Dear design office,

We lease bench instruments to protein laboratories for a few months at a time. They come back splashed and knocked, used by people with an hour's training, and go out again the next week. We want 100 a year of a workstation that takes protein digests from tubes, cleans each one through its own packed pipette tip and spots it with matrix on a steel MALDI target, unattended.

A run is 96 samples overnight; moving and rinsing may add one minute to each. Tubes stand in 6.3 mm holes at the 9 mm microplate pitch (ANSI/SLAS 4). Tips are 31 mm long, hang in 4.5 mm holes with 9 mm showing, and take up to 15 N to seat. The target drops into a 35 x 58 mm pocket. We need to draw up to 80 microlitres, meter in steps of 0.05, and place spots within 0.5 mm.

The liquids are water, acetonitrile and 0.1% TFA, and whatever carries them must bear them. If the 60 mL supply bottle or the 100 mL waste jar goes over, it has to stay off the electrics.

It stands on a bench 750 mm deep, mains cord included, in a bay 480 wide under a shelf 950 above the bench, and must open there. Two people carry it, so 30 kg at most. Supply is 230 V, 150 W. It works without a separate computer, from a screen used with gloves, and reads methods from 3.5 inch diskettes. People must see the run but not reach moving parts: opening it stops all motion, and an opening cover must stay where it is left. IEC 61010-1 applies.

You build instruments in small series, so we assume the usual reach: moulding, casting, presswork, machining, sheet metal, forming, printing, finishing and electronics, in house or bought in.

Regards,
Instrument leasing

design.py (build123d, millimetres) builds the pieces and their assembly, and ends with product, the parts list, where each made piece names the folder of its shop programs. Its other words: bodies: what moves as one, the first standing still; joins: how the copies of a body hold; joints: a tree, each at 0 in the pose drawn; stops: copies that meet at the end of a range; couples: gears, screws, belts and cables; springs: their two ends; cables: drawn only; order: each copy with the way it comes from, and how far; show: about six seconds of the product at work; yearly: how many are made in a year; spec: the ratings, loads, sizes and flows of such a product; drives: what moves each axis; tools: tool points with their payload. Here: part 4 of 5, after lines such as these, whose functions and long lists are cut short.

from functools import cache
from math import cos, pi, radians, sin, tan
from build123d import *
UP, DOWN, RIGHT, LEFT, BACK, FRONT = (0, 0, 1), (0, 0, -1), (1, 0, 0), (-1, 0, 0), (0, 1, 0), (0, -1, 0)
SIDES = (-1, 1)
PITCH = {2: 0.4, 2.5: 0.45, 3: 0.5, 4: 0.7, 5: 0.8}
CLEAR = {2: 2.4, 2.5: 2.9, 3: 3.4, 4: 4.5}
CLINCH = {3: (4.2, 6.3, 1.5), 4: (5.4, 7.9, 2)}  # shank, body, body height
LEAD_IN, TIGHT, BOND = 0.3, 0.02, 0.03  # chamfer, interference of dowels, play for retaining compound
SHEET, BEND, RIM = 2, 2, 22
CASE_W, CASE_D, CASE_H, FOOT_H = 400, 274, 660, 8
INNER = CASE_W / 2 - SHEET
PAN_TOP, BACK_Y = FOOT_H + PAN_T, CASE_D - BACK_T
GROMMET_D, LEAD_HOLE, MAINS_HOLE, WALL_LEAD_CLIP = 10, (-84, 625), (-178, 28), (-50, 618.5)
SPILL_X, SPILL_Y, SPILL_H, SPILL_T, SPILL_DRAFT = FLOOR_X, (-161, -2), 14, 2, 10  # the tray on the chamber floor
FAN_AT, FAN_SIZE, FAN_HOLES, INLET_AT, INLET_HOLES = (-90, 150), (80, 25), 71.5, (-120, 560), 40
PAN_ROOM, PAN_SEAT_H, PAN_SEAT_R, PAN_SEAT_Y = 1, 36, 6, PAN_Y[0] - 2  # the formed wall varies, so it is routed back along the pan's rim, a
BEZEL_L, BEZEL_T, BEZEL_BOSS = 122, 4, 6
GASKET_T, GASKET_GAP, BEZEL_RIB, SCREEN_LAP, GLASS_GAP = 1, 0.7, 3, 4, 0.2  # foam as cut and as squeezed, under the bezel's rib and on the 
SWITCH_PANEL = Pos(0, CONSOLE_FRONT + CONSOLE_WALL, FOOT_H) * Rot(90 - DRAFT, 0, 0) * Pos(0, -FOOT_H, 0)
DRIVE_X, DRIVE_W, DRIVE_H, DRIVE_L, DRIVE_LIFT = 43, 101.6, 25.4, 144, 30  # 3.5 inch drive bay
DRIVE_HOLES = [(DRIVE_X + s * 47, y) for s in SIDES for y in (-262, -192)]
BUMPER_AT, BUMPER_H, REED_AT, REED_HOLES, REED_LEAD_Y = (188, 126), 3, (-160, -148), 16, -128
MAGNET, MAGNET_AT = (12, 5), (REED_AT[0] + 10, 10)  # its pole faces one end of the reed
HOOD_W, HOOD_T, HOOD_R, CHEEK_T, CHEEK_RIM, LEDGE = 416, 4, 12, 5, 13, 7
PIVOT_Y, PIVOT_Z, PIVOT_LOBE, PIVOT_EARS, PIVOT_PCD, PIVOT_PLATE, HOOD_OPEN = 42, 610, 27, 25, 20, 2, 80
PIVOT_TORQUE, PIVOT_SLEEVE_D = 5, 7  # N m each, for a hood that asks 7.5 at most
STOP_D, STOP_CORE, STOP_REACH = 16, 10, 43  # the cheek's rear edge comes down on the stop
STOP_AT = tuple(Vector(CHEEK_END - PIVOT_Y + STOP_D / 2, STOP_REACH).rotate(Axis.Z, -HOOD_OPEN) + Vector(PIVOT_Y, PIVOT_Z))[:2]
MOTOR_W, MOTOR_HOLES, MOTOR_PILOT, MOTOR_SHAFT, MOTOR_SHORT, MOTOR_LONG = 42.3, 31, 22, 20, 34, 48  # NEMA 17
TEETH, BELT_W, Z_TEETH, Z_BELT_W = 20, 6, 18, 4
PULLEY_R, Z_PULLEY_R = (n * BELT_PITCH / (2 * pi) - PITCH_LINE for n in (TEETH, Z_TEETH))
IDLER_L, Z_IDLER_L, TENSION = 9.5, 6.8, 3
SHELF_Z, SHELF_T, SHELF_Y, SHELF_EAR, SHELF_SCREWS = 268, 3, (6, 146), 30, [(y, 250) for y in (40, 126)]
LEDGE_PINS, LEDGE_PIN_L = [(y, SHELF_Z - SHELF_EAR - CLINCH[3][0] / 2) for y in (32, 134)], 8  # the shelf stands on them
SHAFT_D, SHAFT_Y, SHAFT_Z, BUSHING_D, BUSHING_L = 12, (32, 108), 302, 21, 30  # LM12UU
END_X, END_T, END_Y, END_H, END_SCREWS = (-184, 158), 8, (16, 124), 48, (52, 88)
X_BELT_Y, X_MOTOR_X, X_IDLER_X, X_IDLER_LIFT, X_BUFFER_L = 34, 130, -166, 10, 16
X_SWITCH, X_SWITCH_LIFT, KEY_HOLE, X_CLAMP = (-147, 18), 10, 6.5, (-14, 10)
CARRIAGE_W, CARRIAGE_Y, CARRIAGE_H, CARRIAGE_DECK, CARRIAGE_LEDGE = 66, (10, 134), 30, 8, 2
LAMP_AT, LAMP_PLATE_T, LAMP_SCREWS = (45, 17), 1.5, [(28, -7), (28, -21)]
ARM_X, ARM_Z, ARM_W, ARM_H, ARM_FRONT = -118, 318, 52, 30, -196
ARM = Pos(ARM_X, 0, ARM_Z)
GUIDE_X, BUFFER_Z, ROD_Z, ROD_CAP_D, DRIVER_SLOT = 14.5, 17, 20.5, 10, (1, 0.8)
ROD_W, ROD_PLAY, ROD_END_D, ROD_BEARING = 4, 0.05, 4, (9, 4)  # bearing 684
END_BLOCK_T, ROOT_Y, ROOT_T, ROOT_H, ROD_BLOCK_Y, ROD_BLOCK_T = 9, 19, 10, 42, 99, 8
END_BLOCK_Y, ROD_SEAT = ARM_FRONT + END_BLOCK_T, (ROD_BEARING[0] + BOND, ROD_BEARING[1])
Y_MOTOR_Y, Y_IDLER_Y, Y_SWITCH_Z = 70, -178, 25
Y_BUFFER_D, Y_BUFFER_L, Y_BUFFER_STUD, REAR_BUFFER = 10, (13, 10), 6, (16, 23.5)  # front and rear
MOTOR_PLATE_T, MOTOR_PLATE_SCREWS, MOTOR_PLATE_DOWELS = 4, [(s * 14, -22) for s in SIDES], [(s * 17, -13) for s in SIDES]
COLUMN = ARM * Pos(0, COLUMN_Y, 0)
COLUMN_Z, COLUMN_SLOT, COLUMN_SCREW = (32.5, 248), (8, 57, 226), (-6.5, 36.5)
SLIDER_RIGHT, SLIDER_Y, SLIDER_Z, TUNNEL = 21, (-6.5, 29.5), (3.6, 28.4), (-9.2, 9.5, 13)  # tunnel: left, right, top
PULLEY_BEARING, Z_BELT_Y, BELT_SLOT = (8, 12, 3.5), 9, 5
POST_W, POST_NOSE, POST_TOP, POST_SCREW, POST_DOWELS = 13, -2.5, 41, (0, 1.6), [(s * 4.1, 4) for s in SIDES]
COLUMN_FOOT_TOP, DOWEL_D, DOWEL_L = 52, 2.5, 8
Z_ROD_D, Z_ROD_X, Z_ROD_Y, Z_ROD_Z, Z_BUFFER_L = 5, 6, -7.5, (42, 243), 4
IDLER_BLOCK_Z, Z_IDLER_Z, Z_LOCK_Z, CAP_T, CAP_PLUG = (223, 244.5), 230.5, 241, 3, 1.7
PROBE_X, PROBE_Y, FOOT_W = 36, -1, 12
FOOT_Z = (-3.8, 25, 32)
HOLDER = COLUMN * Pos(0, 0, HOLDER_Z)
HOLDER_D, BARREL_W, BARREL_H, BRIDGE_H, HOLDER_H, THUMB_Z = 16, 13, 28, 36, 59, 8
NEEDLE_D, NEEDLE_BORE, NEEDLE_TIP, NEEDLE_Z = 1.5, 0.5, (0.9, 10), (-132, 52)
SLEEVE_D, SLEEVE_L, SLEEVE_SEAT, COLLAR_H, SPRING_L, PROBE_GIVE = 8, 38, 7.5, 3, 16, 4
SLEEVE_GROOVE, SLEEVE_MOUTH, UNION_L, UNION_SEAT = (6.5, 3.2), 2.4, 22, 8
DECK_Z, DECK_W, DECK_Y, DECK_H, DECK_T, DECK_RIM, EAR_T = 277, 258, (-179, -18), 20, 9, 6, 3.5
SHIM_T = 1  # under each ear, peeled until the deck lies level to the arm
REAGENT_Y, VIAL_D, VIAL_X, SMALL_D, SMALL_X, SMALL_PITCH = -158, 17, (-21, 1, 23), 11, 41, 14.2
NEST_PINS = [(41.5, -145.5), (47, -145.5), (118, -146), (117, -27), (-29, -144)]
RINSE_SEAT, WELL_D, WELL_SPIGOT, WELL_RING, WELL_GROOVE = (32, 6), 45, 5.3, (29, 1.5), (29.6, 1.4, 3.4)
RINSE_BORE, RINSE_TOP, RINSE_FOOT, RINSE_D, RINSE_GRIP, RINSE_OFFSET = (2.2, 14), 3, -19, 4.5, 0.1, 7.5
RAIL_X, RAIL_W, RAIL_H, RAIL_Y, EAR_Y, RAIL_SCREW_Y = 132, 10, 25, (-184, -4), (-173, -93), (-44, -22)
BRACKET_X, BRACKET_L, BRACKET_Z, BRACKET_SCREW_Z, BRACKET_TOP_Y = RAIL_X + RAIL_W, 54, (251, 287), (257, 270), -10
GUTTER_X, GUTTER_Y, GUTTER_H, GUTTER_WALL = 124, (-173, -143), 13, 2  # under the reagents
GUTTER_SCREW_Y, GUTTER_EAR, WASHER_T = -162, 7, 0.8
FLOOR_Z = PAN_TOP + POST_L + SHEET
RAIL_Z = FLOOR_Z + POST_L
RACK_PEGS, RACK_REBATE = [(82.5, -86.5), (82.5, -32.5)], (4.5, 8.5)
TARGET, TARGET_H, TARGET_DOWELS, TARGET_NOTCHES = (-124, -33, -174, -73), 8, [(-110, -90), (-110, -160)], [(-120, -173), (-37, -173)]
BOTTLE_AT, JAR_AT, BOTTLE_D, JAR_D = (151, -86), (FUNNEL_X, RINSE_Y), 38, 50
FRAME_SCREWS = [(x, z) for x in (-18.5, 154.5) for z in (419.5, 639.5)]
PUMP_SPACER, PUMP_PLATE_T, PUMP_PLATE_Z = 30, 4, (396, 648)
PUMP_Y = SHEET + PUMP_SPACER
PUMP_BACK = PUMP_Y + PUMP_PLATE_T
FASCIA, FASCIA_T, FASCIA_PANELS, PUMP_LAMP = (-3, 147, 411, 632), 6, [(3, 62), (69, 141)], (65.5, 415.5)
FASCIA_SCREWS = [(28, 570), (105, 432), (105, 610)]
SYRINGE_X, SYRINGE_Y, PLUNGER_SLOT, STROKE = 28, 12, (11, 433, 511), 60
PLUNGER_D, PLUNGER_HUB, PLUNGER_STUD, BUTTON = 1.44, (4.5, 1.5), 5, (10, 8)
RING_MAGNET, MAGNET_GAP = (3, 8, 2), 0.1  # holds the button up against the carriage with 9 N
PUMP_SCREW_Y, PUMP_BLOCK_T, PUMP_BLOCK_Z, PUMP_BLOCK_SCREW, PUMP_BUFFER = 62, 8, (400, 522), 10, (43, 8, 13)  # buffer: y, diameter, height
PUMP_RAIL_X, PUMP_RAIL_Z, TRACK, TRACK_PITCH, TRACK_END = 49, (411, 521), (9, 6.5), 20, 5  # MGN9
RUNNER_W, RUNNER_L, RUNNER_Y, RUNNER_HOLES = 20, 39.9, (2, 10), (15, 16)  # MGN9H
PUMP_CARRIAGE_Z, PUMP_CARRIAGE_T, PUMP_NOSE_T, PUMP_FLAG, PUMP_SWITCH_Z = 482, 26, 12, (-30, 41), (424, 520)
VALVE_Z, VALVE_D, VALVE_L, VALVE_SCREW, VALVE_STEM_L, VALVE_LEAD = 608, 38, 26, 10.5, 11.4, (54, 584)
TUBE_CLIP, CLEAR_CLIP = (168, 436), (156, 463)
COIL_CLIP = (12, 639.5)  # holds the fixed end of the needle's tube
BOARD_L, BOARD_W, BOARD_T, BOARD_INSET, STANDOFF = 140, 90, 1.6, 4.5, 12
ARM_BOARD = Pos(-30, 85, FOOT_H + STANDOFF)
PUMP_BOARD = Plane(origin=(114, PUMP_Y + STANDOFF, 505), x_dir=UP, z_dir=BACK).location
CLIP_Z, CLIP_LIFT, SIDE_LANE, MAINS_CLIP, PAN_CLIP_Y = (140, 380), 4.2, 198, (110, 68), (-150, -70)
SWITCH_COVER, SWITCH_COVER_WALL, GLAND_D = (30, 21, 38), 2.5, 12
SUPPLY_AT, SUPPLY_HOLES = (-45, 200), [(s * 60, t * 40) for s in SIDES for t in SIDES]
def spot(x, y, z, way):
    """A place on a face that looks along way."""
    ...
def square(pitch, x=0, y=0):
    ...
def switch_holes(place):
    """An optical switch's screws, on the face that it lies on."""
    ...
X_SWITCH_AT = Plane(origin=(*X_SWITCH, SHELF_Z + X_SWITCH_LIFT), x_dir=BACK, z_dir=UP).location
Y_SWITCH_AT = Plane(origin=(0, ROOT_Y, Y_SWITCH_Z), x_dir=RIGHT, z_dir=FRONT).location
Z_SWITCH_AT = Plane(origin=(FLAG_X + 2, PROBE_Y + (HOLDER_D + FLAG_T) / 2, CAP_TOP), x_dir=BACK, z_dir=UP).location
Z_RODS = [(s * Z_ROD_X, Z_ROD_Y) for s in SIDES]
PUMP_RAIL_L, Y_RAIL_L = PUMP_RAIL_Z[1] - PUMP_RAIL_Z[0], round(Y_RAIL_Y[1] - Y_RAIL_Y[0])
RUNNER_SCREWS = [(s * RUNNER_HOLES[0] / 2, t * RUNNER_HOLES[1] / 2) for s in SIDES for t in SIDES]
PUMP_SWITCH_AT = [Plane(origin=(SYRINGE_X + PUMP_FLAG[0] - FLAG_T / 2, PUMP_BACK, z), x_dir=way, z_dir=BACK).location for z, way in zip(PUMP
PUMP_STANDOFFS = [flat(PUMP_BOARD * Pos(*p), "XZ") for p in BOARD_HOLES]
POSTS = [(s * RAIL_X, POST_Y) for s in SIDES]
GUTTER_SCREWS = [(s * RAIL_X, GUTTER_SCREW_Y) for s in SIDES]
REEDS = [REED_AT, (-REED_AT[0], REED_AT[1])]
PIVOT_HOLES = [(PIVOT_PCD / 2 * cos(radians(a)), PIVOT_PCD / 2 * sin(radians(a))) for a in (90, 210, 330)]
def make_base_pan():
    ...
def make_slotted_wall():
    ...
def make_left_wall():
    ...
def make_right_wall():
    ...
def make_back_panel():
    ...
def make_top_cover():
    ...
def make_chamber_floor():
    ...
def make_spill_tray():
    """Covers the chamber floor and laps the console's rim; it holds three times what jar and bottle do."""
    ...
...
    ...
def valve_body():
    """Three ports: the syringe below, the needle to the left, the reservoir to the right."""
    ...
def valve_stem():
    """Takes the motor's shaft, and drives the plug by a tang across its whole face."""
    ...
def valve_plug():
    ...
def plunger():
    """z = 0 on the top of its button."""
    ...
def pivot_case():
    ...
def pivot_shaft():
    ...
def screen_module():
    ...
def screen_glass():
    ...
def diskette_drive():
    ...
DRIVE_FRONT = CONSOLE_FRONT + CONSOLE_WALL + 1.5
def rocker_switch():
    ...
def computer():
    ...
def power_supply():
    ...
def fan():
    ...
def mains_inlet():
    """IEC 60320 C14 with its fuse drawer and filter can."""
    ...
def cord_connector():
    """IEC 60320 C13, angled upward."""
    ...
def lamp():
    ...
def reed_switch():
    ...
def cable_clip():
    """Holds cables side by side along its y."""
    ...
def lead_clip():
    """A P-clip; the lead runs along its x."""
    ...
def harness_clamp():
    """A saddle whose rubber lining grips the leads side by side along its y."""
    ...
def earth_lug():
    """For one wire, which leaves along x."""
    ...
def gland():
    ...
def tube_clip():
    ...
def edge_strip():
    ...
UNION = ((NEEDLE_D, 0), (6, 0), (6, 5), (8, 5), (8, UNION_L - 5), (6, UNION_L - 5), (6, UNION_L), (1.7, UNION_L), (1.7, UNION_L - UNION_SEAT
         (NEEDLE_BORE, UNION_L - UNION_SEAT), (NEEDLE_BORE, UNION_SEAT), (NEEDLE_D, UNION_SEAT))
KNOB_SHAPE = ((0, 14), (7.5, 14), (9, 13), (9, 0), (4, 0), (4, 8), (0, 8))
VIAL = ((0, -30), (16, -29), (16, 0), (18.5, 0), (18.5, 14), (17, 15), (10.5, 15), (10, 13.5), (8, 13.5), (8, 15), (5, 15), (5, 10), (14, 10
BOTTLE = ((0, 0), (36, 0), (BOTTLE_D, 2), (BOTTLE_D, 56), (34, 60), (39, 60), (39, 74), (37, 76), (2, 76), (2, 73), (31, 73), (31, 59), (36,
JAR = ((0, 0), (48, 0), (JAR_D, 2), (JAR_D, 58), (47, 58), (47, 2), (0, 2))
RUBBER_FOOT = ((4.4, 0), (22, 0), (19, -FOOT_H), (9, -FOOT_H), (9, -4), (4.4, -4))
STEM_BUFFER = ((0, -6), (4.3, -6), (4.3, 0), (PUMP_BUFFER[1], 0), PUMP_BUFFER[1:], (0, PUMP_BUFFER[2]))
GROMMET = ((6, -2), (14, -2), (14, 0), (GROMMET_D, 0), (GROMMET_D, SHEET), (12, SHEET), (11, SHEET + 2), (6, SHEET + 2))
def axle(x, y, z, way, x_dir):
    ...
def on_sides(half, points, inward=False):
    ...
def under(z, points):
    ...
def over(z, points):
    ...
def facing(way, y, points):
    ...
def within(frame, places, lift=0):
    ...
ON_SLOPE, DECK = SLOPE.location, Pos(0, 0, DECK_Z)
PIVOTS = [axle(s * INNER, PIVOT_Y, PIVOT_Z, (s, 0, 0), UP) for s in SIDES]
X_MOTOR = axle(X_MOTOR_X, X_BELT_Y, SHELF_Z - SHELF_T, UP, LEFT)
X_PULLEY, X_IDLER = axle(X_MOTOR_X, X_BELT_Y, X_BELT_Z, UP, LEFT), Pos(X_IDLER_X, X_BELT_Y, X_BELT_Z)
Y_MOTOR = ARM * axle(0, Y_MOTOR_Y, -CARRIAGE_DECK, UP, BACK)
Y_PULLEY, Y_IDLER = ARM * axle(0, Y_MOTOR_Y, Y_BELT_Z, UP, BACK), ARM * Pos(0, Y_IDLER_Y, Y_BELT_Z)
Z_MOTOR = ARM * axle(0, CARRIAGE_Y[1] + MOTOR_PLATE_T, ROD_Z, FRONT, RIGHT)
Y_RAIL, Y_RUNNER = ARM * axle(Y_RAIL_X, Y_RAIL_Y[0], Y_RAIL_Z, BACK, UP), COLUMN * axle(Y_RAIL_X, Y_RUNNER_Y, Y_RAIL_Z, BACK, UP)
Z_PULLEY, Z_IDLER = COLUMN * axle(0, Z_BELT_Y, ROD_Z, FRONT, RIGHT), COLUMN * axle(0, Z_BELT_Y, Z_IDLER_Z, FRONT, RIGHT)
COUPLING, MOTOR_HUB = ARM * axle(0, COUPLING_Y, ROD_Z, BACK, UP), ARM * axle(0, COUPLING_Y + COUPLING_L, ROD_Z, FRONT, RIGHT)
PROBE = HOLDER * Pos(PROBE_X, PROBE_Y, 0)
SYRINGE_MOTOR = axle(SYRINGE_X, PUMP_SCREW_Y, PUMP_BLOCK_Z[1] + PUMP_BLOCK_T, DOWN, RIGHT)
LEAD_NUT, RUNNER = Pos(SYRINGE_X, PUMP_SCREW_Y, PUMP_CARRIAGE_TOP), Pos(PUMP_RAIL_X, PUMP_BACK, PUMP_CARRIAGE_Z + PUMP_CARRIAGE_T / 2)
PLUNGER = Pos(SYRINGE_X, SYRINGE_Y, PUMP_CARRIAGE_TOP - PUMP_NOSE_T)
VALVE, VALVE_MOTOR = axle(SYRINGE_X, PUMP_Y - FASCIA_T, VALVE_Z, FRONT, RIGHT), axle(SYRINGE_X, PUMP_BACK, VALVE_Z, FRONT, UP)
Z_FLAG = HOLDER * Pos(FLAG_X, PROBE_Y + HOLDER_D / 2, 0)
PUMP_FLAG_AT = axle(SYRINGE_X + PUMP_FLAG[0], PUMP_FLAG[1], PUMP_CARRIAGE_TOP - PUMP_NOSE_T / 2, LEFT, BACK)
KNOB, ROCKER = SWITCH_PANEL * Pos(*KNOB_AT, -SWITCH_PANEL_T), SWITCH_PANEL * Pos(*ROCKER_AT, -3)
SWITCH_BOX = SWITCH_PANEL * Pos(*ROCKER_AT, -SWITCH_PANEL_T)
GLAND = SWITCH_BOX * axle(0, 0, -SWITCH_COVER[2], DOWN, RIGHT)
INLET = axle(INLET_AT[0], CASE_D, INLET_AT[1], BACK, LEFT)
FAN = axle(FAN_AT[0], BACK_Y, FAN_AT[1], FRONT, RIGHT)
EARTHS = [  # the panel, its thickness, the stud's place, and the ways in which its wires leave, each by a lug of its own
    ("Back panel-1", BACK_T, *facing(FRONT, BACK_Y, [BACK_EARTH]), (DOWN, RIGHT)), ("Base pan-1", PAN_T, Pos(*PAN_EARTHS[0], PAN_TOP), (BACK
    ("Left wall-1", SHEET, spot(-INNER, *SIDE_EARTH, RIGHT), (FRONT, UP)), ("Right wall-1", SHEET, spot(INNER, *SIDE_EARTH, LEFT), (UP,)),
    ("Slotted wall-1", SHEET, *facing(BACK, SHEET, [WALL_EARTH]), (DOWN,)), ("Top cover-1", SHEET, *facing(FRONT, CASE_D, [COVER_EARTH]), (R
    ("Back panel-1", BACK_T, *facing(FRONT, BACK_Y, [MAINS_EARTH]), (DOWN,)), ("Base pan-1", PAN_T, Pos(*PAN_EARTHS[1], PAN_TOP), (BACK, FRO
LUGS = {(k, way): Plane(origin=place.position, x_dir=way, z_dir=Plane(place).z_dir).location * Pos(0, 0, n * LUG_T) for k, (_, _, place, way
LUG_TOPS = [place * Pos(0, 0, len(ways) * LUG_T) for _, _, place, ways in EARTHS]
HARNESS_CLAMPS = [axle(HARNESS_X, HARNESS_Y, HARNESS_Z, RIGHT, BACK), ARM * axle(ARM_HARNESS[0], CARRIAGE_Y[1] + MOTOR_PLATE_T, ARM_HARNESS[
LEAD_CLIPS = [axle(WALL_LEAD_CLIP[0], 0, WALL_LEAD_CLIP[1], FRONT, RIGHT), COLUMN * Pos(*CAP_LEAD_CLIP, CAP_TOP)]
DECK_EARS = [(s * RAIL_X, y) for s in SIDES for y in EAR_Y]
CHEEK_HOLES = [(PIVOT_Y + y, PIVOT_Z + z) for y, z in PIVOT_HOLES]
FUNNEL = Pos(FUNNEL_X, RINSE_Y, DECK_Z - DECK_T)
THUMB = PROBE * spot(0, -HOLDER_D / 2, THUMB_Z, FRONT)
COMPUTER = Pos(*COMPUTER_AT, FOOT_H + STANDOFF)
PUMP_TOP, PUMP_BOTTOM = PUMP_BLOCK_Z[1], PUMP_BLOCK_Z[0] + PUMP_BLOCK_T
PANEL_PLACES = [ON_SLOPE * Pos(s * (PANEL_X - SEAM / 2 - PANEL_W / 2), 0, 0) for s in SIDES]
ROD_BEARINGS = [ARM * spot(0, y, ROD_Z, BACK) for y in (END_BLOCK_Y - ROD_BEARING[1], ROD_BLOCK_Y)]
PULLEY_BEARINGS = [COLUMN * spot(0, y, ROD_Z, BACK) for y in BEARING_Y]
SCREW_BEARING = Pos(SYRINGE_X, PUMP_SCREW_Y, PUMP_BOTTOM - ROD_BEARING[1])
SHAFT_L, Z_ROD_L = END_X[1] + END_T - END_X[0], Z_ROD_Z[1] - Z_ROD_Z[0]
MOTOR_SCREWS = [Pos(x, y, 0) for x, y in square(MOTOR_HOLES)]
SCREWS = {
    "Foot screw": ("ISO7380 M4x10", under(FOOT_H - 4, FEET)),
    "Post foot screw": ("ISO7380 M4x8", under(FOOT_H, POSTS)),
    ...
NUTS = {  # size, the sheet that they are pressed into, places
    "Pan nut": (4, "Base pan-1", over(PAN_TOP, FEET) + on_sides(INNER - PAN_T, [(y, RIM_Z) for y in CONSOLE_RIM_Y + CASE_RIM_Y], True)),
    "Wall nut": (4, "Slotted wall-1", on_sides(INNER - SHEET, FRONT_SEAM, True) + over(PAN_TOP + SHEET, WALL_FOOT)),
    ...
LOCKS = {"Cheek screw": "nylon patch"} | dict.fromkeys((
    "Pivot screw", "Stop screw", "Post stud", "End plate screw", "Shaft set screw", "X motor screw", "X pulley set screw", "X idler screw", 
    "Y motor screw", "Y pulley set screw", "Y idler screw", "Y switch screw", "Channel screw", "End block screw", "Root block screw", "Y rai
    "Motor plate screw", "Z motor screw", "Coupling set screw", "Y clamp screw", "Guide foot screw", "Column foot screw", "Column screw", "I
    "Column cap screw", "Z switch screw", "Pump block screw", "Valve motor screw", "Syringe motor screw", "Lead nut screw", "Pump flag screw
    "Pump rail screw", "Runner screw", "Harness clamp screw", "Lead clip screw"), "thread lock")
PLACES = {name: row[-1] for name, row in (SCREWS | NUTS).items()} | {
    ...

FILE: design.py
    "Pump standoff": facing(BACK, PUMP_Y, PUMP_STANDOFFS),
    "Diskette spacer": over(PAN_TOP, DRIVE_HOLES),
    "Handle insert": within(SILL, HANDLE_HOLES, -HOOD_T),
    "Fascia insert": facing(BACK, PUMP_Y, FASCIA_SCREWS),
    "Front panel": PANEL_PLACES,
    "Rear panel": PANEL_PLACES,
    "Hood bumper": within(ON_SLOPE, under(0, [(s * BUMPER_AT[0], BUMPER_AT[1]) for s in SIDES])),
    "Hood switch": over(FLOOR_Z, REEDS),
    "Hood magnet": [SILL * spot(s * MAGNET_AT[0], HOOD_T, MAGNET_AT[1], BACK) for s in SIDES],
    "Earth stud": [place * Pos(0, 0, -t) for _, t, place, _ in EARTHS],
    "Earth lug": list(LUGS.values()),
    "Earth washer": LUG_TOPS,
    "Earth nut": within(Pos(), LUG_TOPS, 0.5),
    "Ledge pin": on_sides(CASE_W / 2, LEDGE_PINS, True),
    "Harness clamp": HARNESS_CLAMPS,
    "Lead clip": LEAD_CLIPS,
    "Fan nut": within(FAN, over(FAN_SIZE[1], square(FAN_HOLES))),
    "X motor washer": within(X_MOTOR, MOTOR_SCREWS, SHELF_T),
    "Hood stop": on_sides(CASE_W / 2, [STOP_AT]),
    "Stop buffer": on_sides(CASE_W / 2 + 0.5, [STOP_AT]),
    "Cable clip": over(PAN_TOP, [(MAINS_HOLE[0], y) for y in PAN_CLIP_Y]) + [axle(-INNER, *MAINS_CLIP, RIGHT, UP)]
    + [axle(s * INNER, SIDE_LANE, z, (-s, 0, 0), BACK) for s in SIDES for z in CLIP_Z],
    "Pivot sleeve": on_sides(HOOD_W / 2 - CHEEK_T, CHEEK_HOLES),
    "Pivot plate": [axle(s * HOOD_W / 2, PIVOT_Y, PIVOT_Z, (s, 0, 0), (0, s, 0)) for s in SIDES],
    "Driver board": [ARM_BOARD, PUMP_BOARD],
    "End plate": over(SHELF_Z, [(x, 0) for x in END_X]),
    "X shaft": [spot(END_X[0], y, SHAFT_Z, RIGHT) for y in SHAFT_Y],
    "X buffer": [spot(x, SHAFT_Y[0], SHAFT_Z, RIGHT) for x in (END_X[0] + END_T, END_X[1] - X_BUFFER_L)],
    "Ball bushing": [spot(ARM_X + x, y, SHAFT_Z, RIGHT) for x, y in ((-CARRIAGE_W / 2, SHAFT_Y[0]), (CARRIAGE_W / 2 - BUSHING_L, SHAFT_Y[0]), (-BUSHING_L / 2, SHAFT_Y[1]))],
    "Belt pulley": [X_PULLEY, Y_PULLEY],
    "Idler wheel": [X_IDLER, Y_IDLER],
    "Idler core": [X_IDLER, Y_IDLER],
    "Arm motor": [Y_MOTOR, Z_MOTOR],
    "Arm rotor": [Y_MOTOR, Z_MOTOR],
    "Strong motor": [X_MOTOR, VALVE_MOTOR],
    "Strong rotor": [X_MOTOR, VALVE_MOTOR * Rot(0, 0, -90)],
    "Home switch": [X_SWITCH_AT, ARM * Y_SWITCH_AT, COLUMN * Z_SWITCH_AT, *PUMP_SWITCH_AT],
    "X switch spacer": within(Pos(), switch_holes(X_SWITCH_AT), -X_SWITCH_LIFT),
    "Post dowel": within(COLUMN, over(POST_TOP - DOWEL_L / 2, POST_DOWELS)),
    "Motor plate dowel": within(ARM, facing(BACK, CARRIAGE_Y[1] + MOTOR_PLATE_T - DOWEL_L, MOTOR_PLATE_DOWELS)),
    "Z rod": within(COLUMN, over(Z_ROD_Z[0], Z_RODS)),
    "Y buffer": within(ARM, facing(BACK, END_BLOCK_Y, [(s * GUIDE_X, BUFFER_Z) for s in SIDES])),
    "Rod bearing outer": ROD_BEARINGS + [SCREW_BEARING],
    "Rod bearing inner": ROD_BEARINGS + [SCREW_BEARING],
    "Pulley bearing outer": PULLEY_BEARINGS,
    "Pulley bearing inner": PULLEY_BEARINGS,
    "Z buffer": [COLUMN * Pos(*Z_RODS[1], z) for z in (COLUMN_FOOT_TOP, IDLER_BLOCK_Z[0] - Z_BUFFER_L)],
    "Pump buffer": [spot(SYRINGE_X, PUMP_BUFFER[0], z, way) for z, way in ((PUMP_BOTTOM, UP), (PUMP_TOP, DOWN))],
    "Clear tube clip": [axle(x, -SHEET, z, FRONT, way) for (x, z), way in ((CLEAR_CLIP, RIGHT), (COIL_CLIP, UP))],
    "Pump spacer": facing(BACK, SHEET, FRAME_SCREWS),
    "Lamp": [ARM * spot(LAMP_AT[0], CARRIAGE_Y[0] + 1, LAMP_AT[1], FRONT), axle(PUMP_LAMP[0], PUMP_Y - 2, PUMP_LAMP[1], FRONT, UP)],
    "Grommet": [spot(LEAD_HOLE[0], 0, LEAD_HOLE[1], BACK), spot(REED_AT[0], REED_LEAD_Y, FLOOR_Z, DOWN), spot(MAINS_HOLE[0], 0, MAINS_HOLE[1], BACK), spot(-REED_AT[0], REED_LEAD_Y, FLOOR_Z, DOWN)],
    "Deck bracket": [Pos(s * BRACKET_X, 0, 0) for s in SIDES],
    "Deck rail": [Pos(s * RAIL_X, 0, RAIL_Z) for s in SIDES],
    "Deck post": over(PAN_TOP, POSTS) + over(FLOOR_Z, POSTS),
    "Deck dowel": over(DECK_Z - 7, TARGET_DOWELS),
    "Rack peg": over(DECK_Z - DOWEL_L / 2, RACK_PEGS),
    "Deck shim": over(RAIL_Z + RAIL_H, DECK_EARS),
    "Gutter washer": under(RAIL_Z - GUTTER_H, GUTTER_SCREWS),
    "Nest pin": over(DECK_Z - DOWEL_L, NEST_PINS[:-1]) + over(DECK_Z - DOWEL_L + 1, NEST_PINS[-1:]),  # those in the nest end level with the deck, under a plate
    "Vial": over(DECK_Z, [(x, REAGENT_Y) for x in VIAL_X[1:]]),
}


def copies(name, shape=None):
    """All copies of a piece; screws and clinch nuts are known by their names."""
    shape = shape or (screw(SCREWS[name][0]) if name in SCREWS else clinch_nut(NUTS[name][0]))
    return [place * shape for place in PLACES[name]]


if __name__ == "__main__":
    assembly = Compound(children=[
        make_base_pan(),  # Base pan-1
        make_slotted_wall(),  # Slotted wall-1
        make_left_wall(),  # Left wall-1
        make_right_wall(),  # Right wall-1
        make_back_panel(),  # Back panel-1
        make_top_cover(),  # Top cover-1
        make_chamber_floor(),  # Chamber floor-1
        make_spill_tray(),  # Spill tray-1
        ON_SLOPE * make_panel_frame(),  # Panel frame-1
        *copies("Ledge pin", ring(3, CLINCH[3][0], 0, LEDGE_PIN_L)),  # Ledge pin
        *copies("Foot", turned(*RUBBER_FOOT)),  # Foot
        *copies("Pan standoff", ring(3, CLINCH[3][0], 0, STANDOFF)),  # Pan standoff
        *copies("Grommet", turned(*GROMMET)),  # Grommet
        edge_strip(),  # Edge strip-1
        make_console(),  # Console-1
        *copies("Console washer", ring(CLEAR[4], 12, 0, PAN_ROOM)),  # Console washer
        SWITCH_PANEL * make_switch_panel(),  # Switch panel-1
        ON_SLOPE * make_bezel(),  # Bezel-1
        ON_SLOPE * Pos(0, 0, -SEAT_DEPTH) * make_bezel_gasket(),  # Bezel gasket-1
        ON_SLOPE * Pos(0, 0, GASKET_GAP - GASKET_T - GLASS_GAP - BEZEL_T) * make_screen_gasket(),  # Screen gasket-1
        *copies("Front panel", make_front_panel()),  # Front panel
        *copies("Rear panel", make_rear_panel()),  # Rear panel
        *copies("Hood bumper", turned((0, 0), (8, 0), (6.7, -BUMPER_H), (0, -BUMPER_H))),  # Hood bumper
        ON_SLOPE * screen_module(),  # Screen-1
        ON_SLOPE * screen_glass(),  # Screen glass-1
        Pos(DRIVE_X, DRIVE_FRONT, PAN_TOP + DRIVE_LIFT) * diskette_drive(),  # Diskette drive-1
        *copies("Diskette spacer", ring(3.2, 7, 0, DRIVE_LIFT)),  # Diskette spacer
        ROCKER * rocker_switch(),  # Mains switch-1
        SWITCH_BOX * make_switch_cover(),  # Switch cover-1
        GLAND * gland(),  # Gland-1
        GLAND * Pos(0, 0, -SWITCH_COVER_WALL - 5) * hexagon(15, GLAND_D, 5),  # Gland nut-1
        KNOB * turned((0, -9), (16, -9), (16, 0), (7, 0), (7, 5), (4.05, 5), (4.05, -7), (0, -7)),  # Contrast potentiometer-1
        KNOB * turned((0, -6.9), (4, -6.9), (4, 13.5), (0, 13.5)),  # Contrast shaft-1
        KNOB * Pos(0, 0, 2) * hexagon(10, 7, 2),  # Contrast nut-1
        KNOB * Pos(0, 0, 5.5) * turned(*KNOB_SHAPE),  # Knob-1
        make_hood_skin(),  # Hood skin-1
        make_hood_sill(),  # Hood sill-1
        Pos() * make_right_cheek(),  # Right cheek-1
        make_left_cheek(),  # Left cheek-1
        SILL * make_hood_band(),  # Hood band-1
        SILL * Pos(0, -HOOD_T, 0) * make_handle(),  # Handle-1
        make_window(),  # Window-1
        make_brow_strip(),  # Brow strip-1
        *copies("Handle insert", ring(3, 4, -4, 0)),  # Handle insert
        *copies("Hood magnet", pin(*MAGNET)),  # Hood magnet
        *copies("Hood switch", reed_switch()),  # Hood switch
        PIVOTS[0] * pivot_case(),  # Friction pivot-1
        PIVOTS[0] * pivot_shaft(),  # Pivot shaft-1
        PIVOTS[1] * pivot_case(),  # Right friction pivot-1
        PIVOTS[1] * pivot_shaft(),  # Right pivot shaft-1
        *copies("Pivot sleeve", ring(4.1, PIVOT_SLEEVE_D - 0.05, 0, CHEEK_T)),  # Pivot sleeve
        *copies("Pivot plate", make_pivot_plate()),  # Pivot plate
        *copies("Hood stop", ring(4.3, STOP_CORE, 0, (HOOD_W - CASE_W) / 2)),  # Hood stop
        *copies("Stop buffer", ring(STOP_CORE - 0.3, STOP_D, 0, 7)),  # Stop buffer
        *copies("Cable clip", cable_clip()),  # Cable clip
        make_harness_bracket(),  # Harness bracket-1
        *copies("Harness clamp", harness_clamp()),  # Harness clamp
        *copies("Lead clip", lead_clip()),  # Lead clip
        COMPUTER * computer(),  # Computer-1
        Pos(*SUPPLY_AT, PAN_TOP) * power_supply(),  # Power supply-1
        *copies("Driver board", make_driver_board()),  # Driver board
        FAN * fan(),  # Fan-1
        *copies("Fan nut", lock_nut()),  # Fan nut
        INLET * mains_inlet(),  # Mains inlet-1
        INLET * cord_connector(),  # Cord connector-1
        *copies("Earth stud", turned((0, 0), (4, 0), (4, 9.5), (3.1, 10), (0, 10))),  # Earth stud
        *copies("Earth lug", earth_lug()),  # Earth lug
        *copies("Earth washer", ring(4.3, 8, 0, 0.5)),  # Earth washer
        *copies("Earth nut", hexagon(7, 4, 3.2)),  # Earth nut
        make_drive_shelf(),  # Drive shelf-1
        *copies("End plate", make_end_plate()),  # End plate
        *copies("X shaft", pin(SHAFT_D - 0.01, SHAFT_L)),  # X shaft
        *copies("X buffer", ring(SHAFT_D - 0.3, 20, 0, X_BUFFER_L)),  # X buffer
        *copies("Ball bushing", ring(SHAFT_D + 0.02, BUSHING_D - BOND, 0, BUSHING_L)),  # Ball bushing
        *copies("Strong motor", stepper(MOTOR_LONG)),  # Strong motor
        *copies("Strong rotor", rotor(MOTOR_LONG)),  # Strong rotor
        *copies("X motor washer", ring(3.2, 7, 0, 0.5)),  # X motor washer
        *copies("Arm motor", stepper(MOTOR_SHORT)),  # Arm motor
        *copies("Arm rotor", rotor(MOTOR_SHORT)),  # Arm rotor
        *copies("Belt pulley", belt_pulley()),  # Belt pulley
        *copies("Idler wheel", idler_wheel(PULLEY_R, TEETH, IDLER_L)),  # Idler wheel
        *copies("Idler core", idler_core(IDLER_L)),  # Idler core
        Pos(X_IDLER_X, X_BELT_Y, SHELF_Z) * ring(3.2, 8, 0, X_IDLER_LIFT),  # X idler spacer-1
        X_IDLER * toothed_belt(PULLEY_R, X_MOTOR_X - X_IDLER_X, BELT_W),  # X belt-1
        *copies("Home switch", optical_switch()),  # Home switch
        *copies("X switch spacer", ring(2.2, 4, 0, X_SWITCH_LIFT)),  # X switch spacer
        ARM * make_carriage(),  # Carriage-1

        ARM * Pos(0, 0, -CARRIAGE_H) * make_x_clamp(),  # X clamp-1
        ARM * Pos(0, CARRIAGE_Y[0], 0) * make_lamp_plate(),  # Lamp plate-1
        *copies("Lamp", lamp()),  # Lamp
        ARM * make_arm_channel(),  # Arm channel-1
        ARM * make_arm_cover(),  # Arm cover-1
        ARM * Pos(0, ARM_FRONT, 0) * make_end_block(),  # End block-1
        ARM * Pos(0, ROOT_Y, 0) * make_root_block(),  # Root block-1
        ARM * Pos(0, ROD_BLOCK_Y, 0) * make_rod_block(),  # Rod block-1
        ARM * Pos(0, CARRIAGE_Y[1], 0) * make_motor_plate(),  # Motor plate-1
        Y_RAIL * guide_rail(Y_RAIL_L),  # Y rail-1
        Y_RUNNER * guide_runner(),  # Y runner block-1
        *copies("Y buffer", stud_buffer(Y_BUFFER_L[0])),  # Y buffer
        ARM * spot(REAR_BUFFER[0], ROOT_Y, REAR_BUFFER[1], FRONT) * stud_buffer(Y_BUFFER_L[1]),  # Rear buffer-1
        ARM * spot(0, Y_IDLER_Y, 0, DOWN) * hexagon(5.5, 3, 2.4),  # Y idler nut-1
        Y_IDLER * Rot(0, 0, 90) * toothed_belt(PULLEY_R, Y_MOTOR_Y - Y_IDLER_Y, BELT_W),  # Y belt-1
        ARM * axle(0, END_BLOCK_Y + 0.15, ROD_Z, FRONT, RIGHT) * make_drive_rod(),  # Drive rod-1
        ARM * axle(0, ARM_FRONT + 3.7, ROD_Z, FRONT, RIGHT) * make_rod_cap(),  # Rod cap-1
        COUPLING * coupling_hub(ROD_END_D),  # Coupling-1
        COUPLING * coupling_disc(),  # Coupling disc-1
        MOTOR_HUB * coupling_hub(5),  # Coupling hub-1
        *copies("Motor plate dowel", pin(DOWEL_D, DOWEL_L)),  # Motor plate dowel
        *copies("Rod bearing outer", ring(5.7, ROD_BEARING[0], 0, ROD_BEARING[1])),  # Rod bearing outer
        *copies("Rod bearing inner", ring(ROD_END_D, 5.6, 0, ROD_BEARING[1])),  # Rod bearing inner
        COLUMN * make_slider(),  # Slider-1
        COLUMN * Pos(0, SLIDER_Y[1], 0) * make_y_clamp(),  # Y clamp-1
        Z_PULLEY * make_z_pulley(),  # Z pulley-1
        *copies("Pulley bearing outer", ring(9.3, PULLEY_BEARING[1], 0, PULLEY_BEARING[2])),  # Pulley bearing outer
        *copies("Pulley bearing inner", ring(PULLEY_BEARING[0], 9.2, 0, PULLEY_BEARING[2])),  # Pulley bearing inner
        COLUMN * make_column_foot(),  # Column foot-1
        *copies("Post dowel", pin(DOWEL_D, DOWEL_L)),  # Post dowel
        COLUMN * make_column(),  # Column-1
        *copies("Z rod", pin(Z_ROD_D - BOND, Z_ROD_L)),  # Z rod
        *copies("Z buffer", ring(Z_ROD_D - 0.3, 8, 0, Z_BUFFER_L)),  # Z buffer
        COLUMN * make_idler_block(),  # Idler block-1
        Z_IDLER * Pos(0, 0, -Z_IDLER_L / 2 + 0.2) * pin(3, 12),  # Z idler pin-1
        Z_IDLER * idler_core(Z_IDLER_L),  # Z idler core-1
        Z_IDLER * idler_wheel(Z_PULLEY_R, Z_TEETH, Z_IDLER_L),  # Z idler wheel-1
        COLUMN * axle(0, Z_BELT_Y, ROD_Z, FRONT, UP) * toothed_belt(Z_PULLEY_R, Z_IDLER_Z - ROD_Z, Z_BELT_W, 1.5),  # Z belt-1
        COLUMN * Pos(0, 0, COLUMN_Z[1]) * make_column_cap(),  # Column cap-1
        COLUMN * make_guide_foot(),  # Guide foot-1
        COLUMN * Pos(PROBE_X, PROBE_Y, FOOT_Z[1]) * make_needle_guide(),  # Needle guide-1
        HOLDER * make_z_slide(),  # Z slide-1
        HOLDER * make_z_clamp(),  # Z clamp-1
        HOLDER * make_probe_holder(),  # Probe holder-1
        Z_FLAG * make_z_flag(),  # Z flag-1
        PUMP_FLAG_AT * make_flag(),  # Flag-1
        THUMB * ring(3, 4, -4, 0),  # Probe insert-1
        THUMB * Pos(0, 0, 8 - (HOLDER_D - SLEEVE_GROOVE[0]) / 2) * thumb_screw(8),  # Probe thumb screw-1
        PROBE * make_probe_sleeve(),  # Probe sleeve-1
        PROBE * Pos(0, 0, SLEEVE_L) * make_probe_cap(),  # Probe cap-1
        PROBE * Pos(0, 0, SLEEVE_SEAT + COLLAR_H) * make_probe_spring(),  # Probe spring-1
        PROBE * Pos(0, 0, SLEEVE_SEAT) * make_needle_collar(),  # Needle collar-1
        PROBE * Pos(0, 0, NEEDLE_Z[0]) * make_needle(),  # Needle-1
        PROBE * Pos(0, 0, NEEDLE_Z[1] - UNION_SEAT) * turned(*UNION),  # Tube union-1
        DECK * make_deck(),  # Deck-1
        DECK * make_tip_rack(),  # Tip rack-1
        DECK * make_target_holder(),  # Target holder-1
        DECK * make_target_clip(),  # Target clip-1
        *copies("Deck bracket", make_deck_bracket()),  # Deck bracket
        *copies("Deck rail", make_deck_rail()),  # Deck rail
        *copies("Deck post", make_deck_post()),  # Deck post
        Pos(0, 0, RAIL_Z) * make_gutter(),  # Gutter-1
        *copies("Gutter washer", ring(4.3, 9, 0, WASHER_T)),  # Gutter washer
        FUNNEL * make_drain_well(),  # Drain well-1
        FUNNEL * Pos(RINSE_OFFSET, 0, 0) * make_rinse_well(),  # Rinse well-1
        FUNNEL * Pos(0, 0, sum(WELL_GROOVE[1:]) / 2) * o_ring(*WELL_RING),  # Well seal-1
        *copies("Deck dowel", pin(3, 12)),  # Deck dowel
        *copies("Nest pin", pin(DOWEL_D, DOWEL_L)),  # Nest pin
        *copies("Rack peg", pin(DOWEL_D, DOWEL_L)),  # Rack peg
        *copies("Deck shim", ring(3.2, 8, 0, SHIM_T)),  # Deck shim
        *copies("Vial", turned(*VIAL)),  # Vial
        Pos(*BOTTLE_AT, FLOOR_Z + SPILL_T) * turned(*BOTTLE),  # Reservoir bottle-1
        Pos(*JAR_AT, FLOOR_Z + SPILL_T) * turned(*JAR),  # Waste jar-1
        make_pump_frame(),  # Pump frame-1
        Pos(0, PUMP_Y, 0) * make_pump_plate(),  # Pump plate-1
        Pos(0, PUMP_Y, 0) * make_pump_fascia(),  # Pump fascia-1
        make_drip_tray(),  # Drip tray-1
        *copies("Pump spacer", hexagon(7, 4, PUMP_SPACER)),  # Pump spacer
        *copies("Pump standoff", ring(3, CLINCH[3][0], 0, STANDOFF)),  # Pump standoff
        *copies("Fascia insert", ring(3, 4, -4, 0)),  # Fascia insert
        Pos(SYRINGE_X, PUMP_BACK, PUMP_BLOCK_Z[0]) * make_pump_foot(),  # Pump foot-1
        Pos(SYRINGE_X, PUMP_BACK, PUMP_TOP) * make_pump_head(),  # Pump head-1
        Pos(PUMP_RAIL_X, PUMP_BACK, PUMP_RAIL_Z[0]) * guide_rail(PUMP_RAIL_L),  # Pump rail-1
        RUNNER * guide_runner(),  # Pump runner-1
        *copies("Pump buffer", turned(*STEM_BUFFER)),  # Pump buffer
        Pos(SYRINGE_X, 0, PUMP_CARRIAGE_Z) * make_pump_carriage(),  # Pump carriage-1
        SYRINGE_MOTOR * stepper(MOTOR_SHORT),  # Syringe motor-1
        SYRINGE_MOTOR * rotor(MOTOR_SHORT, PUMP_TOP + PUMP_BLOCK_T - PUMP_BOTTOM),  # Lead screw-1
        LEAD_NUT * lead_nut(),  # Lead nut-1
        VALVE * valve_body(),  # Valve-1
        VALVE * valve_stem(),  # Valve stem-1
        VALVE * valve_plug(),  # Valve plug-1
        Pos(SYRINGE_X, SYRINGE_Y, VALVE_Z - VALVE_D / 2) * turned((1.46, 6), (6.35, 6), (6.35, 0), (10, 0), (10, -9), (8, -9), (8, -78), (1.46, -78)),  # Syringe barrel-1
        PLUNGER * plunger(),  # Syringe plunger-1
        PLUNGER * make_plunger_button(),  # Plunger button-1
        PLUNGER * ring(*RING_MAGNET[:2], MAGNET_GAP, MAGNET_GAP + RING_MAGNET[2]),  # Plunger magnet-1
        axle(TUBE_CLIP[0], 0, TUBE_CLIP[1], FRONT, RIGHT) * tube_clip(),  # Tube clip-1
        *copies("Clear tube clip", tube_clip()),  # Clear tube clip
        *copies("Foot screw"),  # Foot screw
        *copies("Post foot screw"),  # Post foot screw
        *copies("Post stud"),  # Post stud, thread lock
        *copies("Wall foot screw"),  # Wall foot screw
        *copies("Front seam screw"),  # Front seam screw
        *copies("Back seam screw"),  # Back seam screw
        *copies("Shelf screw"),  # Shelf screw
        *copies("Pivot screw"),  # Pivot screw, thread lock
        *copies("Stop screw"),  # Stop screw, thread lock
        *copies("Cheek screw"),  # Cheek screw, nylon patch
        *copies("Cover screw"),  # Cover screw
        *copies("Cover back screw"),  # Cover back screw
        *copies("Floor screw"),  # Floor screw
        *copies("Console screw"),  # Console screw
        *copies("Screen screw"),  # Screen screw
        *copies("Bezel screw"),  # Bezel screw
        *copies("Handle screw"),  # Handle screw
        *copies("Computer screw"),  # Computer screw
        *copies("Arm board screw"),  # Arm board screw
        *copies("Pump board screw"),  # Pump board screw
        *copies("Supply screw"),  # Supply screw
        *copies("Diskette screw"),  # Diskette screw
        *copies("Fan screw"),  # Fan screw
        *copies("Inlet screw"),  # Inlet screw
        *copies("Reed screw"),  # Reed screw
        *copies("End plate screw"),  # End plate screw, thread lock
        *copies("Shaft set screw"),  # Shaft set screw, thread lock
        *copies("X motor screw"),  # X motor screw, thread lock
        *copies("X pulley set screw"),  # X pulley set screw, thread lock
        *copies("X idler screw"),  # X idler screw, thread lock
        *copies("X switch screw"),  # X switch screw
        *copies("X clamp screw"),  # X clamp screw, thread lock
        *copies("Harness bracket screw"),  # Harness bracket screw
        *copies("Harness clamp screw"),  # Harness clamp screw, thread lock
        *copies("Lead clip screw"),  # Lead clip screw, thread lock
        *copies("Lamp plate screw"),  # Lamp plate screw, thread lock
        *copies("Y motor screw"),  # Y motor screw, thread lock
        *copies("Y pulley set screw"),  # Y pulley set screw, thread lock
        *copies("Y idler screw"),  # Y idler screw, thread lock
        *copies("Y switch screw"),  # Y switch screw, thread lock
        *copies("Channel screw"),  # Channel screw, thread lock
        *copies("End block screw"),  # End block screw, thread lock
        *copies("Root block screw"),  # Root block screw, thread lock
        *copies("Y rail screw"),  # Y rail screw, thread lock
        *copies("Y runner screw"),  # Y runner screw, thread lock
        *copies("Arm cover screw"),  # Arm cover screw, thread lock
        *copies("Motor plate screw"),  # Motor plate screw, thread lock
        *copies("Z motor screw"),  # Z motor screw, thread lock
        *copies("Coupling set screw"),  # Coupling set screw, thread lock
        *copies("Y clamp screw"),  # Y clamp screw, thread lock
        *copies("Guide foot screw"),  # Guide foot screw, thread lock
        *copies("Column foot screw"),  # Column foot screw, thread lock
        *copies("Column screw"),  # Column screw, thread lock
        *copies("Idler block set screw"),  # Idler block set screw, thread lock
        *copies("Column cap screw"),  # Column cap screw, thread lock
        *copies("Z switch screw"),  # Z switch screw, thread lock
        *copies("Z clamp screw"),  # Z clamp screw
        *copies("Holder screw"),  # Holder screw
        *copies("Z flag screw"),  # Z flag screw
        *copies("Bracket screw"),  # Bracket screw
        *copies("Bracket top screw"),  # Bracket top screw
        *copies("Rail screw"),  # Rail screw
        *copies("Post screw"),  # Post screw
        *copies("Deck screw"),  # Deck screw
        *copies("Gutter screw"),  # Gutter screw
        *copies("Clip screw"),  # Clip screw
        *copies("Frame screw"),  # Frame screw
        *copies("Pump plate screw"),  # Pump plate screw
        *copies("Fascia screw"),  # Fascia screw
        *copies("Pump block screw"),  # Pump block screw, thread lock
        *copies("Pump rail screw"),  # Pump rail screw, thread lock
        *copies("Runner screw"),  # Runner screw, thread lock
        *copies("Drip tray screw"),  # Drip tray screw
        *copies("Valve motor screw"),  # Valve motor screw, thread lock
        *copies("Syringe motor screw"),  # Syringe motor screw, thread lock
        *copies("Lead nut screw"),  # Lead nut screw, thread lock
        *copies("Pump flag screw"),  # Pump flag screw, thread lock
        *copies("Pump switch screw"),  # Pump switch screw
        *copies("Valve screw"),  # Valve screw
        *copies("Pan nut"),  # Pan nut
        *copies("Wall nut"),  # Wall nut
        *copies("Left wall nut"),  # Left wall nut
        *copies("Right wall nut"),  # Right wall nut
        *copies("Back nut"),  # Back nut
        *copies("Inlet nut"),  # Inlet nut
        *copies("Floor nut"),  # Floor nut
        *copies("Reed nut"),  # Reed nut
        *copies("Shelf nut"),  # Shelf nut
        *copies("X idler nut"),  # X idler nut
        *copies("Harness nut"),  # Harness nut
        *copies("Lead clip nut"),  # Lead clip nut
    ])


# ---------------------------------------------------------------- the product

def called(name):
    """A screw is listed with its lock."""
    return f"{name}, {LOCKS[name]}" if name in LOCKS else name


def each(*names):
    """Copies by name: "Foot" is all of them, "Foot-2" that one."""
    parts = [n.rsplit("-", 1) for n in names]
    return [f"{called(n)}-{k}" for n, *one in parts for k in one or range(1, len(PLACES.get(n, [0])) + 1)]


def xyz(place, x=0, y=0, z=0):
    return [round(v, 2) for v in (place * Pos(x, y, z)).position]


def way_of(place):
    return tuple(round(v, 4) + 0 for v in Plane(place).z_dir)


def put(way, travel, *names):
    return {"put": each(*names), "from": list(way), "travel": travel}


def led_in(name, *moves):
    """The moves run from its place outward."""
    return {"put": each(name), "path": [list(move) for move in moves]}


def drive_in(*names):
    """Screws, nuts and inserts come along their own axes."""
    steps = {}
    for copy in each(*names):
        title, _, number = copy.rpartition("-")
        name = title.split(",")[0]
        length = float(SCREWS[name][0].split("x")[1]) if name in SCREWS else 6
        steps.setdefault((name, way_of(PLACES[name][int(number) - 1]), length + 2), []).append(copy)
    return [put(way, travel, *group) for (_, way, travel), group in steps.items()]


def group(name, first, *steps):
    return {"group": name, "steps": [{"put": each(*first.split(", "))}, *steps]}


def join_in(way, travel, name):
    return {"put": ["@" + name], "from": list(way), "travel": travel}


def threaded(name):
    return {"put": each(name), "in_place": "threaded"}


def earthed(k):
    """A panel's stud is pressed in from outside, and takes its lugs, washer and nut."""
    place = EARTHS[k - 1][2]
    stack = [f"Earth lug-{n}" for n, (stud, _) in enumerate(LUGS, 1) if stud == k] + [f"Earth washer-{k}", f"Earth nut-{k}"]
    return [put(way_of(place * Rot(180, 0, 0)), 12, f"Earth stud-{k}"), *[put(way_of(place), 10, copy) for copy in stack]]


def joined(how, host, *names):
    return [[c, host, how] for c in each(*names)]


def made(name, material, finish, **more):
    return {name: {"folder": name.lower().replace(" ", "_"), "material": material, "finish": finish, **more}}


def bought(names, what, finish=None, material=None, grams=None, **more):
    """One unit, in one piece or several; grams and threads go with the first."""
    looks = {k: v for k, v in (("finish", finish), ("material", material)) if v}
    return {n: {"bought": what, **looks, **(({"grams": grams} if grams else {}) | more if k == 0 else {})} for k, n in enumerate(names.split(", "))}


def threads(d, places, depth, pitch=None, male=False):
    return [{"male": male, "d": d, "pitch": pitch or PITCH[d], "from": xyz(p), "to": xyz(p, z=-depth)} for p in places]


AL, AL_SHEET, ABS, POM, INOX, INOX_BAR = "aluminium 6061-T6", "aluminium 5052-H32", "ABS V0", "acetal (POM)", "stainless steel 304", "stainless steel 303"
IVORY, PALE, GREY, LILAC, BLACK = "#d9d9cf paint", "#cfd2d0 paint", "#8d8a8e paint", "#a9a8ad paint", "black paint"
BRIGHT, HARD_COAT, BLACK_AL, STEEL = "aluminium", "#47433d aluminium", "black aluminium", "stainless steel"
MOTOR_THREADS = threads(3, MOTOR_SCREWS, 5)
SYRINGE_DRIVE = "stepper motor NEMA 17 x 34, 0.28 N m, 1 A, with lead screw Tr8x2 and sprung anti-backlash nut"
PIVOT_UNITS = [f"one-way torque hinge, {hand}-hand, {PIVOT_TORQUE} N m against shutting" for hand in ("left", "right")]
PIVOT_THREADS = threads(4, over(0, [(s * PIVOT_EARS, 0) for s in SIDES]), 8)
PIVOT_SHAFT_THREADS = threads(4, over(HOOD_W / 2 - CHEEK_T - INNER, [p[::-1] for p in PIVOT_HOLES]), 6.2)
RAIL_UNIT, Y_RAIL_UNIT = (f"miniature linear guide MGN9H, stainless, light preload, rail {length} long and tapped from below" for length in (PUMP_RAIL_L, Y_RAIL_L))
RUNNER_THREADS, BUFFER_THREADS = threads(3, facing(BACK, RUNNER_Y[1], RUNNER_SCREWS), 3.5), threads(3, [Pos()], Y_BUFFER_STUD, male=True)
VALVE_UNIT = "rotary valve, 3 ports 1/4-28, with stainless drive stem, index sensor 5 V and two tube fittings"
OLDHAM = "flexible Oldham coupling 16 x 18, bores 4 and 5, 0.7 N m, for 1 mm of offset and 3 degrees"
SYRINGE_UNIT = "glass syringe 100 microlitres, 60 mm stroke, 1/4-28, plunger with M3 stud"

pieces = {
    **made("Base pan", "steel DC01", GREY), **made("Slotted wall", AL_SHEET, LILAC), **made("Left wall", AL_SHEET, GREY), **made("Right wall", AL_SHEET, GREY),
    **made("Back panel", "steel DC01", GREY), **made("Top cover", AL_SHEET, GREY), **made("Chamber floor", AL_SHEET, BLACK), **made("Drive shelf", "steel DC01", BLACK),
    **made("Console", ABS, IVORY), **made("Panel frame", ABS, "black plastic"), **made("Switch panel", ABS, IVORY), **made("Bezel", ABS, PALE),
    **made("Front panel", ABS, PALE), **made("Rear panel", ABS, PALE),
    **made("Hood skin", ABS, IVORY), **made("Hood sill", ABS, IVORY), **made("Right cheek", ABS, IVORY), **made("Left cheek", ABS, IVORY), **made("Hood band", ABS, IVORY), **made("Brow strip", ABS, IVORY),
    **made("Handle", "PA12", "#8b8d99 paint"), **made("Window", "acrylic", "clear"), **made("Pivot plate", INOX, STEEL),
    **made("End plate", AL, BLACK_AL), **made("Carriage", AL, BLACK_AL), **made("X clamp", "PA12", "black plastic"), **made("Lamp plate", AL_SHEET, BLACK),
    **made("Arm channel", "aluminium 6063-T6", BRIGHT), **made("Arm cover", INOX, STEEL), **made("End block", AL, BRIGHT), **made("Root block", AL, BLACK_AL),
    **made("Rod block", AL, BLACK_AL), **made("Motor plate", AL, BLACK_AL), **made("Drive rod", INOX_BAR, STEEL),
    **made("Rod cap", INOX_BAR, STEEL), **made("Slider", AL, BLACK_AL), **made("Y clamp", "PA12", "black plastic"), **made("Z pulley", "brass C360", "brass"),
    **made("Column foot", AL, BRIGHT), **made("Column", "aluminium 6063-T6", BRIGHT), **made("Idler block", AL, BRIGHT), **made("Column cap", AL, BLACK_AL),
    **made("Guide foot", AL, BRIGHT), **made("Needle guide", POM, "black plastic", threads=threads(5, [Pos(0, 0, 8)], 5, male=True)),
    **made("Z slide", POM, "black plastic"), **made("Z clamp", "PA12", "black plastic"), **made("Probe holder", POM, "white plastic"), **made("Flag", INOX, STEEL),
    **made("Probe sleeve", INOX_BAR, STEEL, threads=threads(5, [Pos(0, 0, SLEEVE_L)], SLEEVE_THREAD)),
    **made("Probe cap", POM, "white plastic", threads=threads(5, [Pos(0, 0, -1.5)], CAP_NOSE - 1.5, male=True)),
    **made("Probe spring", INOX, STEEL), **made("Needle collar", INOX_BAR, STEEL), **made("Needle", "stainless steel 316", STEEL),
    **made("Deck", AL, HARD_COAT), **made("Tip rack", AL, HARD_COAT), **made("Target holder", AL, HARD_COAT), **made("Target clip", "phosphor bronze", "bronze", flexible=True),
    **made("Deck bracket", AL, BRIGHT), **made("Deck rail", AL, HARD_COAT), **made("Deck post", AL, BLACK_AL),
    **made("Drain well", "PP", "white plastic"), **made("Rinse well", "PP", "white plastic"),
    **made("Pump frame", AL_SHEET, LILAC), **made("Pump plate", AL_SHEET, BLACK_AL), **made("Pump fascia", ABS, "#c9c8b8 paint"),
    **made("Pump foot", AL, BRIGHT), **made("Pump head", AL, BRIGHT), **made("Pump carriage", AL, BLACK_AL), **made("Driver board", "FR4", "green"),
    **made("Spill tray", "HDPE", "black plastic"), **made("Drip tray", "PP", "black plastic"), **made("Switch cover", ABS, "black plastic"),
    **made("Harness bracket", AL_SHEET, BRIGHT), **made("Z flag", INOX, STEEL), **made("Gutter", "PP", "black plastic"),
    **made("Bezel gasket", "foam", "black rubber"), **made("Screen gasket", "foam", "black rubber"),  # closed-cell EPDM, self-adhesive
    **made("Plunger button", "stainless steel 430", STEEL, threads=threads(3, [Pos(0, 0, -PLUNGER_HUB[1])], BUTTON[1] - PLUNGER_HUB[1])),
    **{called(name): {"bought": size} for name, (size, _) in SCREWS.items()}, **bought("Frame screw", SCREWS["Frame screw"][0], "zinc steel"),
    **{name: {"bought": f"CLINCH M{size}"} for name, (size, _, _) in NUTS.items()},
    **bought("Pan standoff, Pump standoff", f"STANDOFF M3x{STANDOFF}"), **bought("Ledge pin", f"STANDOFF M3x{LEDGE_PIN_L}"), **bought("Handle insert, Fascia insert, Probe insert", "INSERT M3x4"),
    **bought("Earth stud", "STUD M4x10"), **bought("Earth nut", "ISO4032 M4"), **bought("Y idler nut", "ISO4032 M3"), **bought("Earth lug", "crimp ring terminal M4, for one wire", "brass", "brass"),
    **bought("Earth washer", "toothed lock washer DIN 6798 A 4.3", "zinc steel", "spring steel"), **bought("Fan nut", "ISO10511 M4"), **bought("X motor washer", "ISO7089 M3"),
    **bought("Gutter washer", "ISO7089 M4"),
    **bought("Well seal", "ORING 29x1.5", material="rubber EPDM"), **bought("Edge strip", "edging strip for 2 mm sheet, 463 long", "black rubber", "rubber"),
    **bought("Tube union", "union for 1/16 inch tube, 0.5 bore, with two nuts and ferrules", "#d8d0b8 plastic", "PEEK", 1.5),
    **bought("Deck dowel, Z idler pin", "ISO2338 3x12"), **bought("Nest pin, Rack peg, Post dowel, Motor plate dowel", "ISO2338 2.5x8"), **bought("Hood magnet", "MAGNET 12x5"), **bought("Hood bumper", "FOOT 8x3"),
    **bought("Lamp", "LED 3", "green plastic"), **bought("Mains switch", "SWITCH rocker"), **bought("Rod bearing outer, Rod bearing inner", "BEARING 684"),
    **bought("Pulley bearing outer, Pulley bearing inner", "ball bearing MR128ZZ 8 x 12 x 3.5", STEEL, "bearing steel"),
    **bought("Foot", "rubber foot 22 x 8 with steel washer, for M4", "black rubber", "rubber", 4), **bought("Grommet", "grommet 10 x 6", "black rubber", "rubber"),
    **bought("Screen", "colour touch screen 5.7 inch, 5 V 4 W", "zinc steel", "steel", 310), **bought("Screen glass", "colour touch screen 5.7 inch, 5 V 4 W", "#a4f2d4 plastic", "glass", 40),
    **bought("Diskette drive", "diskette drive 3.5 inch, 5 V 2 W", "#c4bea6 plastic", "steel", 400, threads=threads(3, under(0, [(x - DRIVE_X, y - DRIVE_FRONT) for x, y in DRIVE_HOLES]), 5)),
    **bought("Diskette spacer", "spacer 3.2 x 7 x 30", BRIGHT, "aluminium"), **bought("X idler spacer", "spacer 3.2 x 8 x 10", BRIGHT, "aluminium"),
    **bought("Console washer", "self-adhesive nylon washer 4.5 x 12 x 1", "white plastic", "PA6"),
    **bought("Pump spacer", "hexagon spacer M4 x 30, tapped through", "nickel", "brass", threads=threads(4, [Pos(0, 0, PUMP_SPACER)], PUMP_SPACER)),
    **bought("Contrast potentiometer, Contrast shaft", "potentiometer 10k, M7 bush, 4 mm shaft", "zinc steel", "steel", 6, threads=threads(7, [Pos(0, 0, 5)], 5, 0.75, True)),
    **bought("Contrast nut", "panel nut M7 x 0.75", "#d9d9cf plastic", "brass", threads=threads(7, [Pos(0, 0, 2)], 2, 0.75)),
    **bought("Hood switch", "reed safety switch 24 V 0.5 A", "black plastic", "PA6", 8),
    **bought("Friction pivot", PIVOT_UNITS[0], "zinc", "zinc", 110, threads=PIVOT_THREADS), **bought("Pivot shaft", PIVOT_UNITS[0], "zinc steel", "steel", threads=PIVOT_SHAFT_THREADS),
    **bought("Right friction pivot", PIVOT_UNITS[1], "zinc", "zinc", 110, threads=PIVOT_THREADS), **bought("Right pivot shaft", PIVOT_UNITS[1], "zinc steel", "steel", threads=PIVOT_SHAFT_THREADS),
    **bought("Pivot sleeve", "spacer 4.1 x 7 x 5", STEEL, "stainless steel"), **bought("X switch spacer", "spacer 2.2 x 4 x 10", "nickel", "brass"),
    **bought("Deck shim", "laminated shim washer 3.2 x 8 x 1, in layers of 0.05", STEEL, "stainless steel"),
    **bought("Gland", f"GLAND M{GLAND_D}"), **bought("Gland nut", "gland lock nut M12 x 1.5", "grey plastic", "PA6", threads=threads(GLAND_D, [Pos(0, 0, 5)], 5, 1.5)),
    **bought("Harness clamp", "lined saddle clamp 17 x 4, for two M3", "black plastic", "PA6"), **bought("Lead clip", "P-clip for a 2 mm lead and M3", "black plastic", "PA6"),
    **bought("Computer", "single-board computer 3.5 inch, 5 V 10 W, with two RS-232 ports", "green plastic", "FR4", 260),
    **bought("Power supply", "enclosed power supply 100-240 V 150 W, 24 V 5 A and 5 V 6 A", BRIGHT, "aluminium", 700, threads=threads(3, under(0, SUPPLY_HOLES), 5.5)),
    **bought("Fan", "fan 80 x 25, 24 V 2 W", "black plastic", "PBT", 80),
    **bought("Mains inlet", "IEC C14 inlet with filter and two fuses 5 x 20, 250 V 2 A", "black plastic", "PA6", 70),
    **bought("Cord connector", "mains cord with angled IEC C13 plug and moulded strain relief, 250 V 10 A", "black plastic", "PVC", 30),
    **bought("X shaft", f"hardened ground shaft 12 h6 x {SHAFT_L}", STEEL, "hardened shaft steel"), **bought("Z rod", f"ground shaft 5 e8 x {Z_ROD_L}", STEEL, "stainless steel 420"),
    **bought("Pump rail", RAIL_UNIT, STEEL, "stainless steel 420", 42, threads=threads(4, rail_holes(PUMP_RAIL_L), TRACK[1])),

    **bought("Pump runner", RAIL_UNIT, STEEL, "stainless steel 420", 26, threads=RUNNER_THREADS),
    **bought("Y rail", Y_RAIL_UNIT, STEEL, "stainless steel 420", 72, threads=threads(4, rail_holes(Y_RAIL_L), TRACK[1])),
    **bought("Y runner block", Y_RAIL_UNIT, STEEL, "stainless steel 420", 26, threads=RUNNER_THREADS),
    **bought("Ball bushing", "linear ball bushing LM12UU", STEEL, "bearing steel", 40), **bought("X buffer", "rubber buffer 12 x 20 x 16", "black rubber", "rubber"),
    **bought("Y buffer", "rubber buffer 10 x 13, 70 Shore A, with steel stud M3 x 6", "black rubber", "rubber", 2, threads=BUFFER_THREADS),
    **bought("Rear buffer", "rubber buffer 10 x 10, 70 Shore A, with steel stud M3 x 6", "black rubber", "rubber", 2, threads=BUFFER_THREADS),
    **bought("Z buffer", "rubber buffer 5 x 8 x 4", "black rubber", "rubber"), **bought("Pump buffer", "rubber stem buffer 8 x 13, for a 4 mm hole", "black rubber", "rubber"),
    **bought("Strong motor", "stepper motor NEMA 17 x 48, 0.45 N m, 1 A", "black paint", "steel", 290, threads=MOTOR_THREADS),
    **bought("Strong rotor", "stepper motor NEMA 17 x 48, 0.45 N m, 1 A", STEEL, "steel", 70),
    **bought("Arm motor", "stepper motor NEMA 17 x 34, 0.28 N m, 1 A", "black paint", "steel", 175, threads=MOTOR_THREADS),
    **bought("Arm rotor", "stepper motor NEMA 17 x 34, 0.28 N m, 1 A", STEEL, "steel", 45),
    **bought("Syringe motor", SYRINGE_DRIVE, "black paint", "steel", 175, threads=MOTOR_THREADS), **bought("Lead screw", SYRINGE_DRIVE, STEEL, "steel", 75), **bought("Lead nut", SYRINGE_DRIVE, "brass", "brass"),
    **bought("Belt pulley", "GT2 pulley 20 teeth, 5 mm bore", BRIGHT, "aluminium", threads=threads(3, [spot(8, 0, -8, RIGHT)], 5.5)),
    **bought("Idler wheel, Idler core", "GT2 idler 20 teeth with ball bearings, 3 mm bore", BRIGHT, "aluminium"),
    **bought("Z idler wheel, Z idler core", "GT2 idler 18 teeth with ball bearing, 3 mm bore, for 4 mm belt", BRIGHT, "aluminium"),
    **bought("X belt", "toothed belt GT2 6 mm wide, 632 long", "black rubber", "rubber"), **bought("Y belt", "toothed belt GT2 6 mm wide, 536 long", "black rubber", "rubber"),
    **bought("Z belt", "toothed belt GT2 4 mm wide, 456 long", "black rubber", "rubber"),
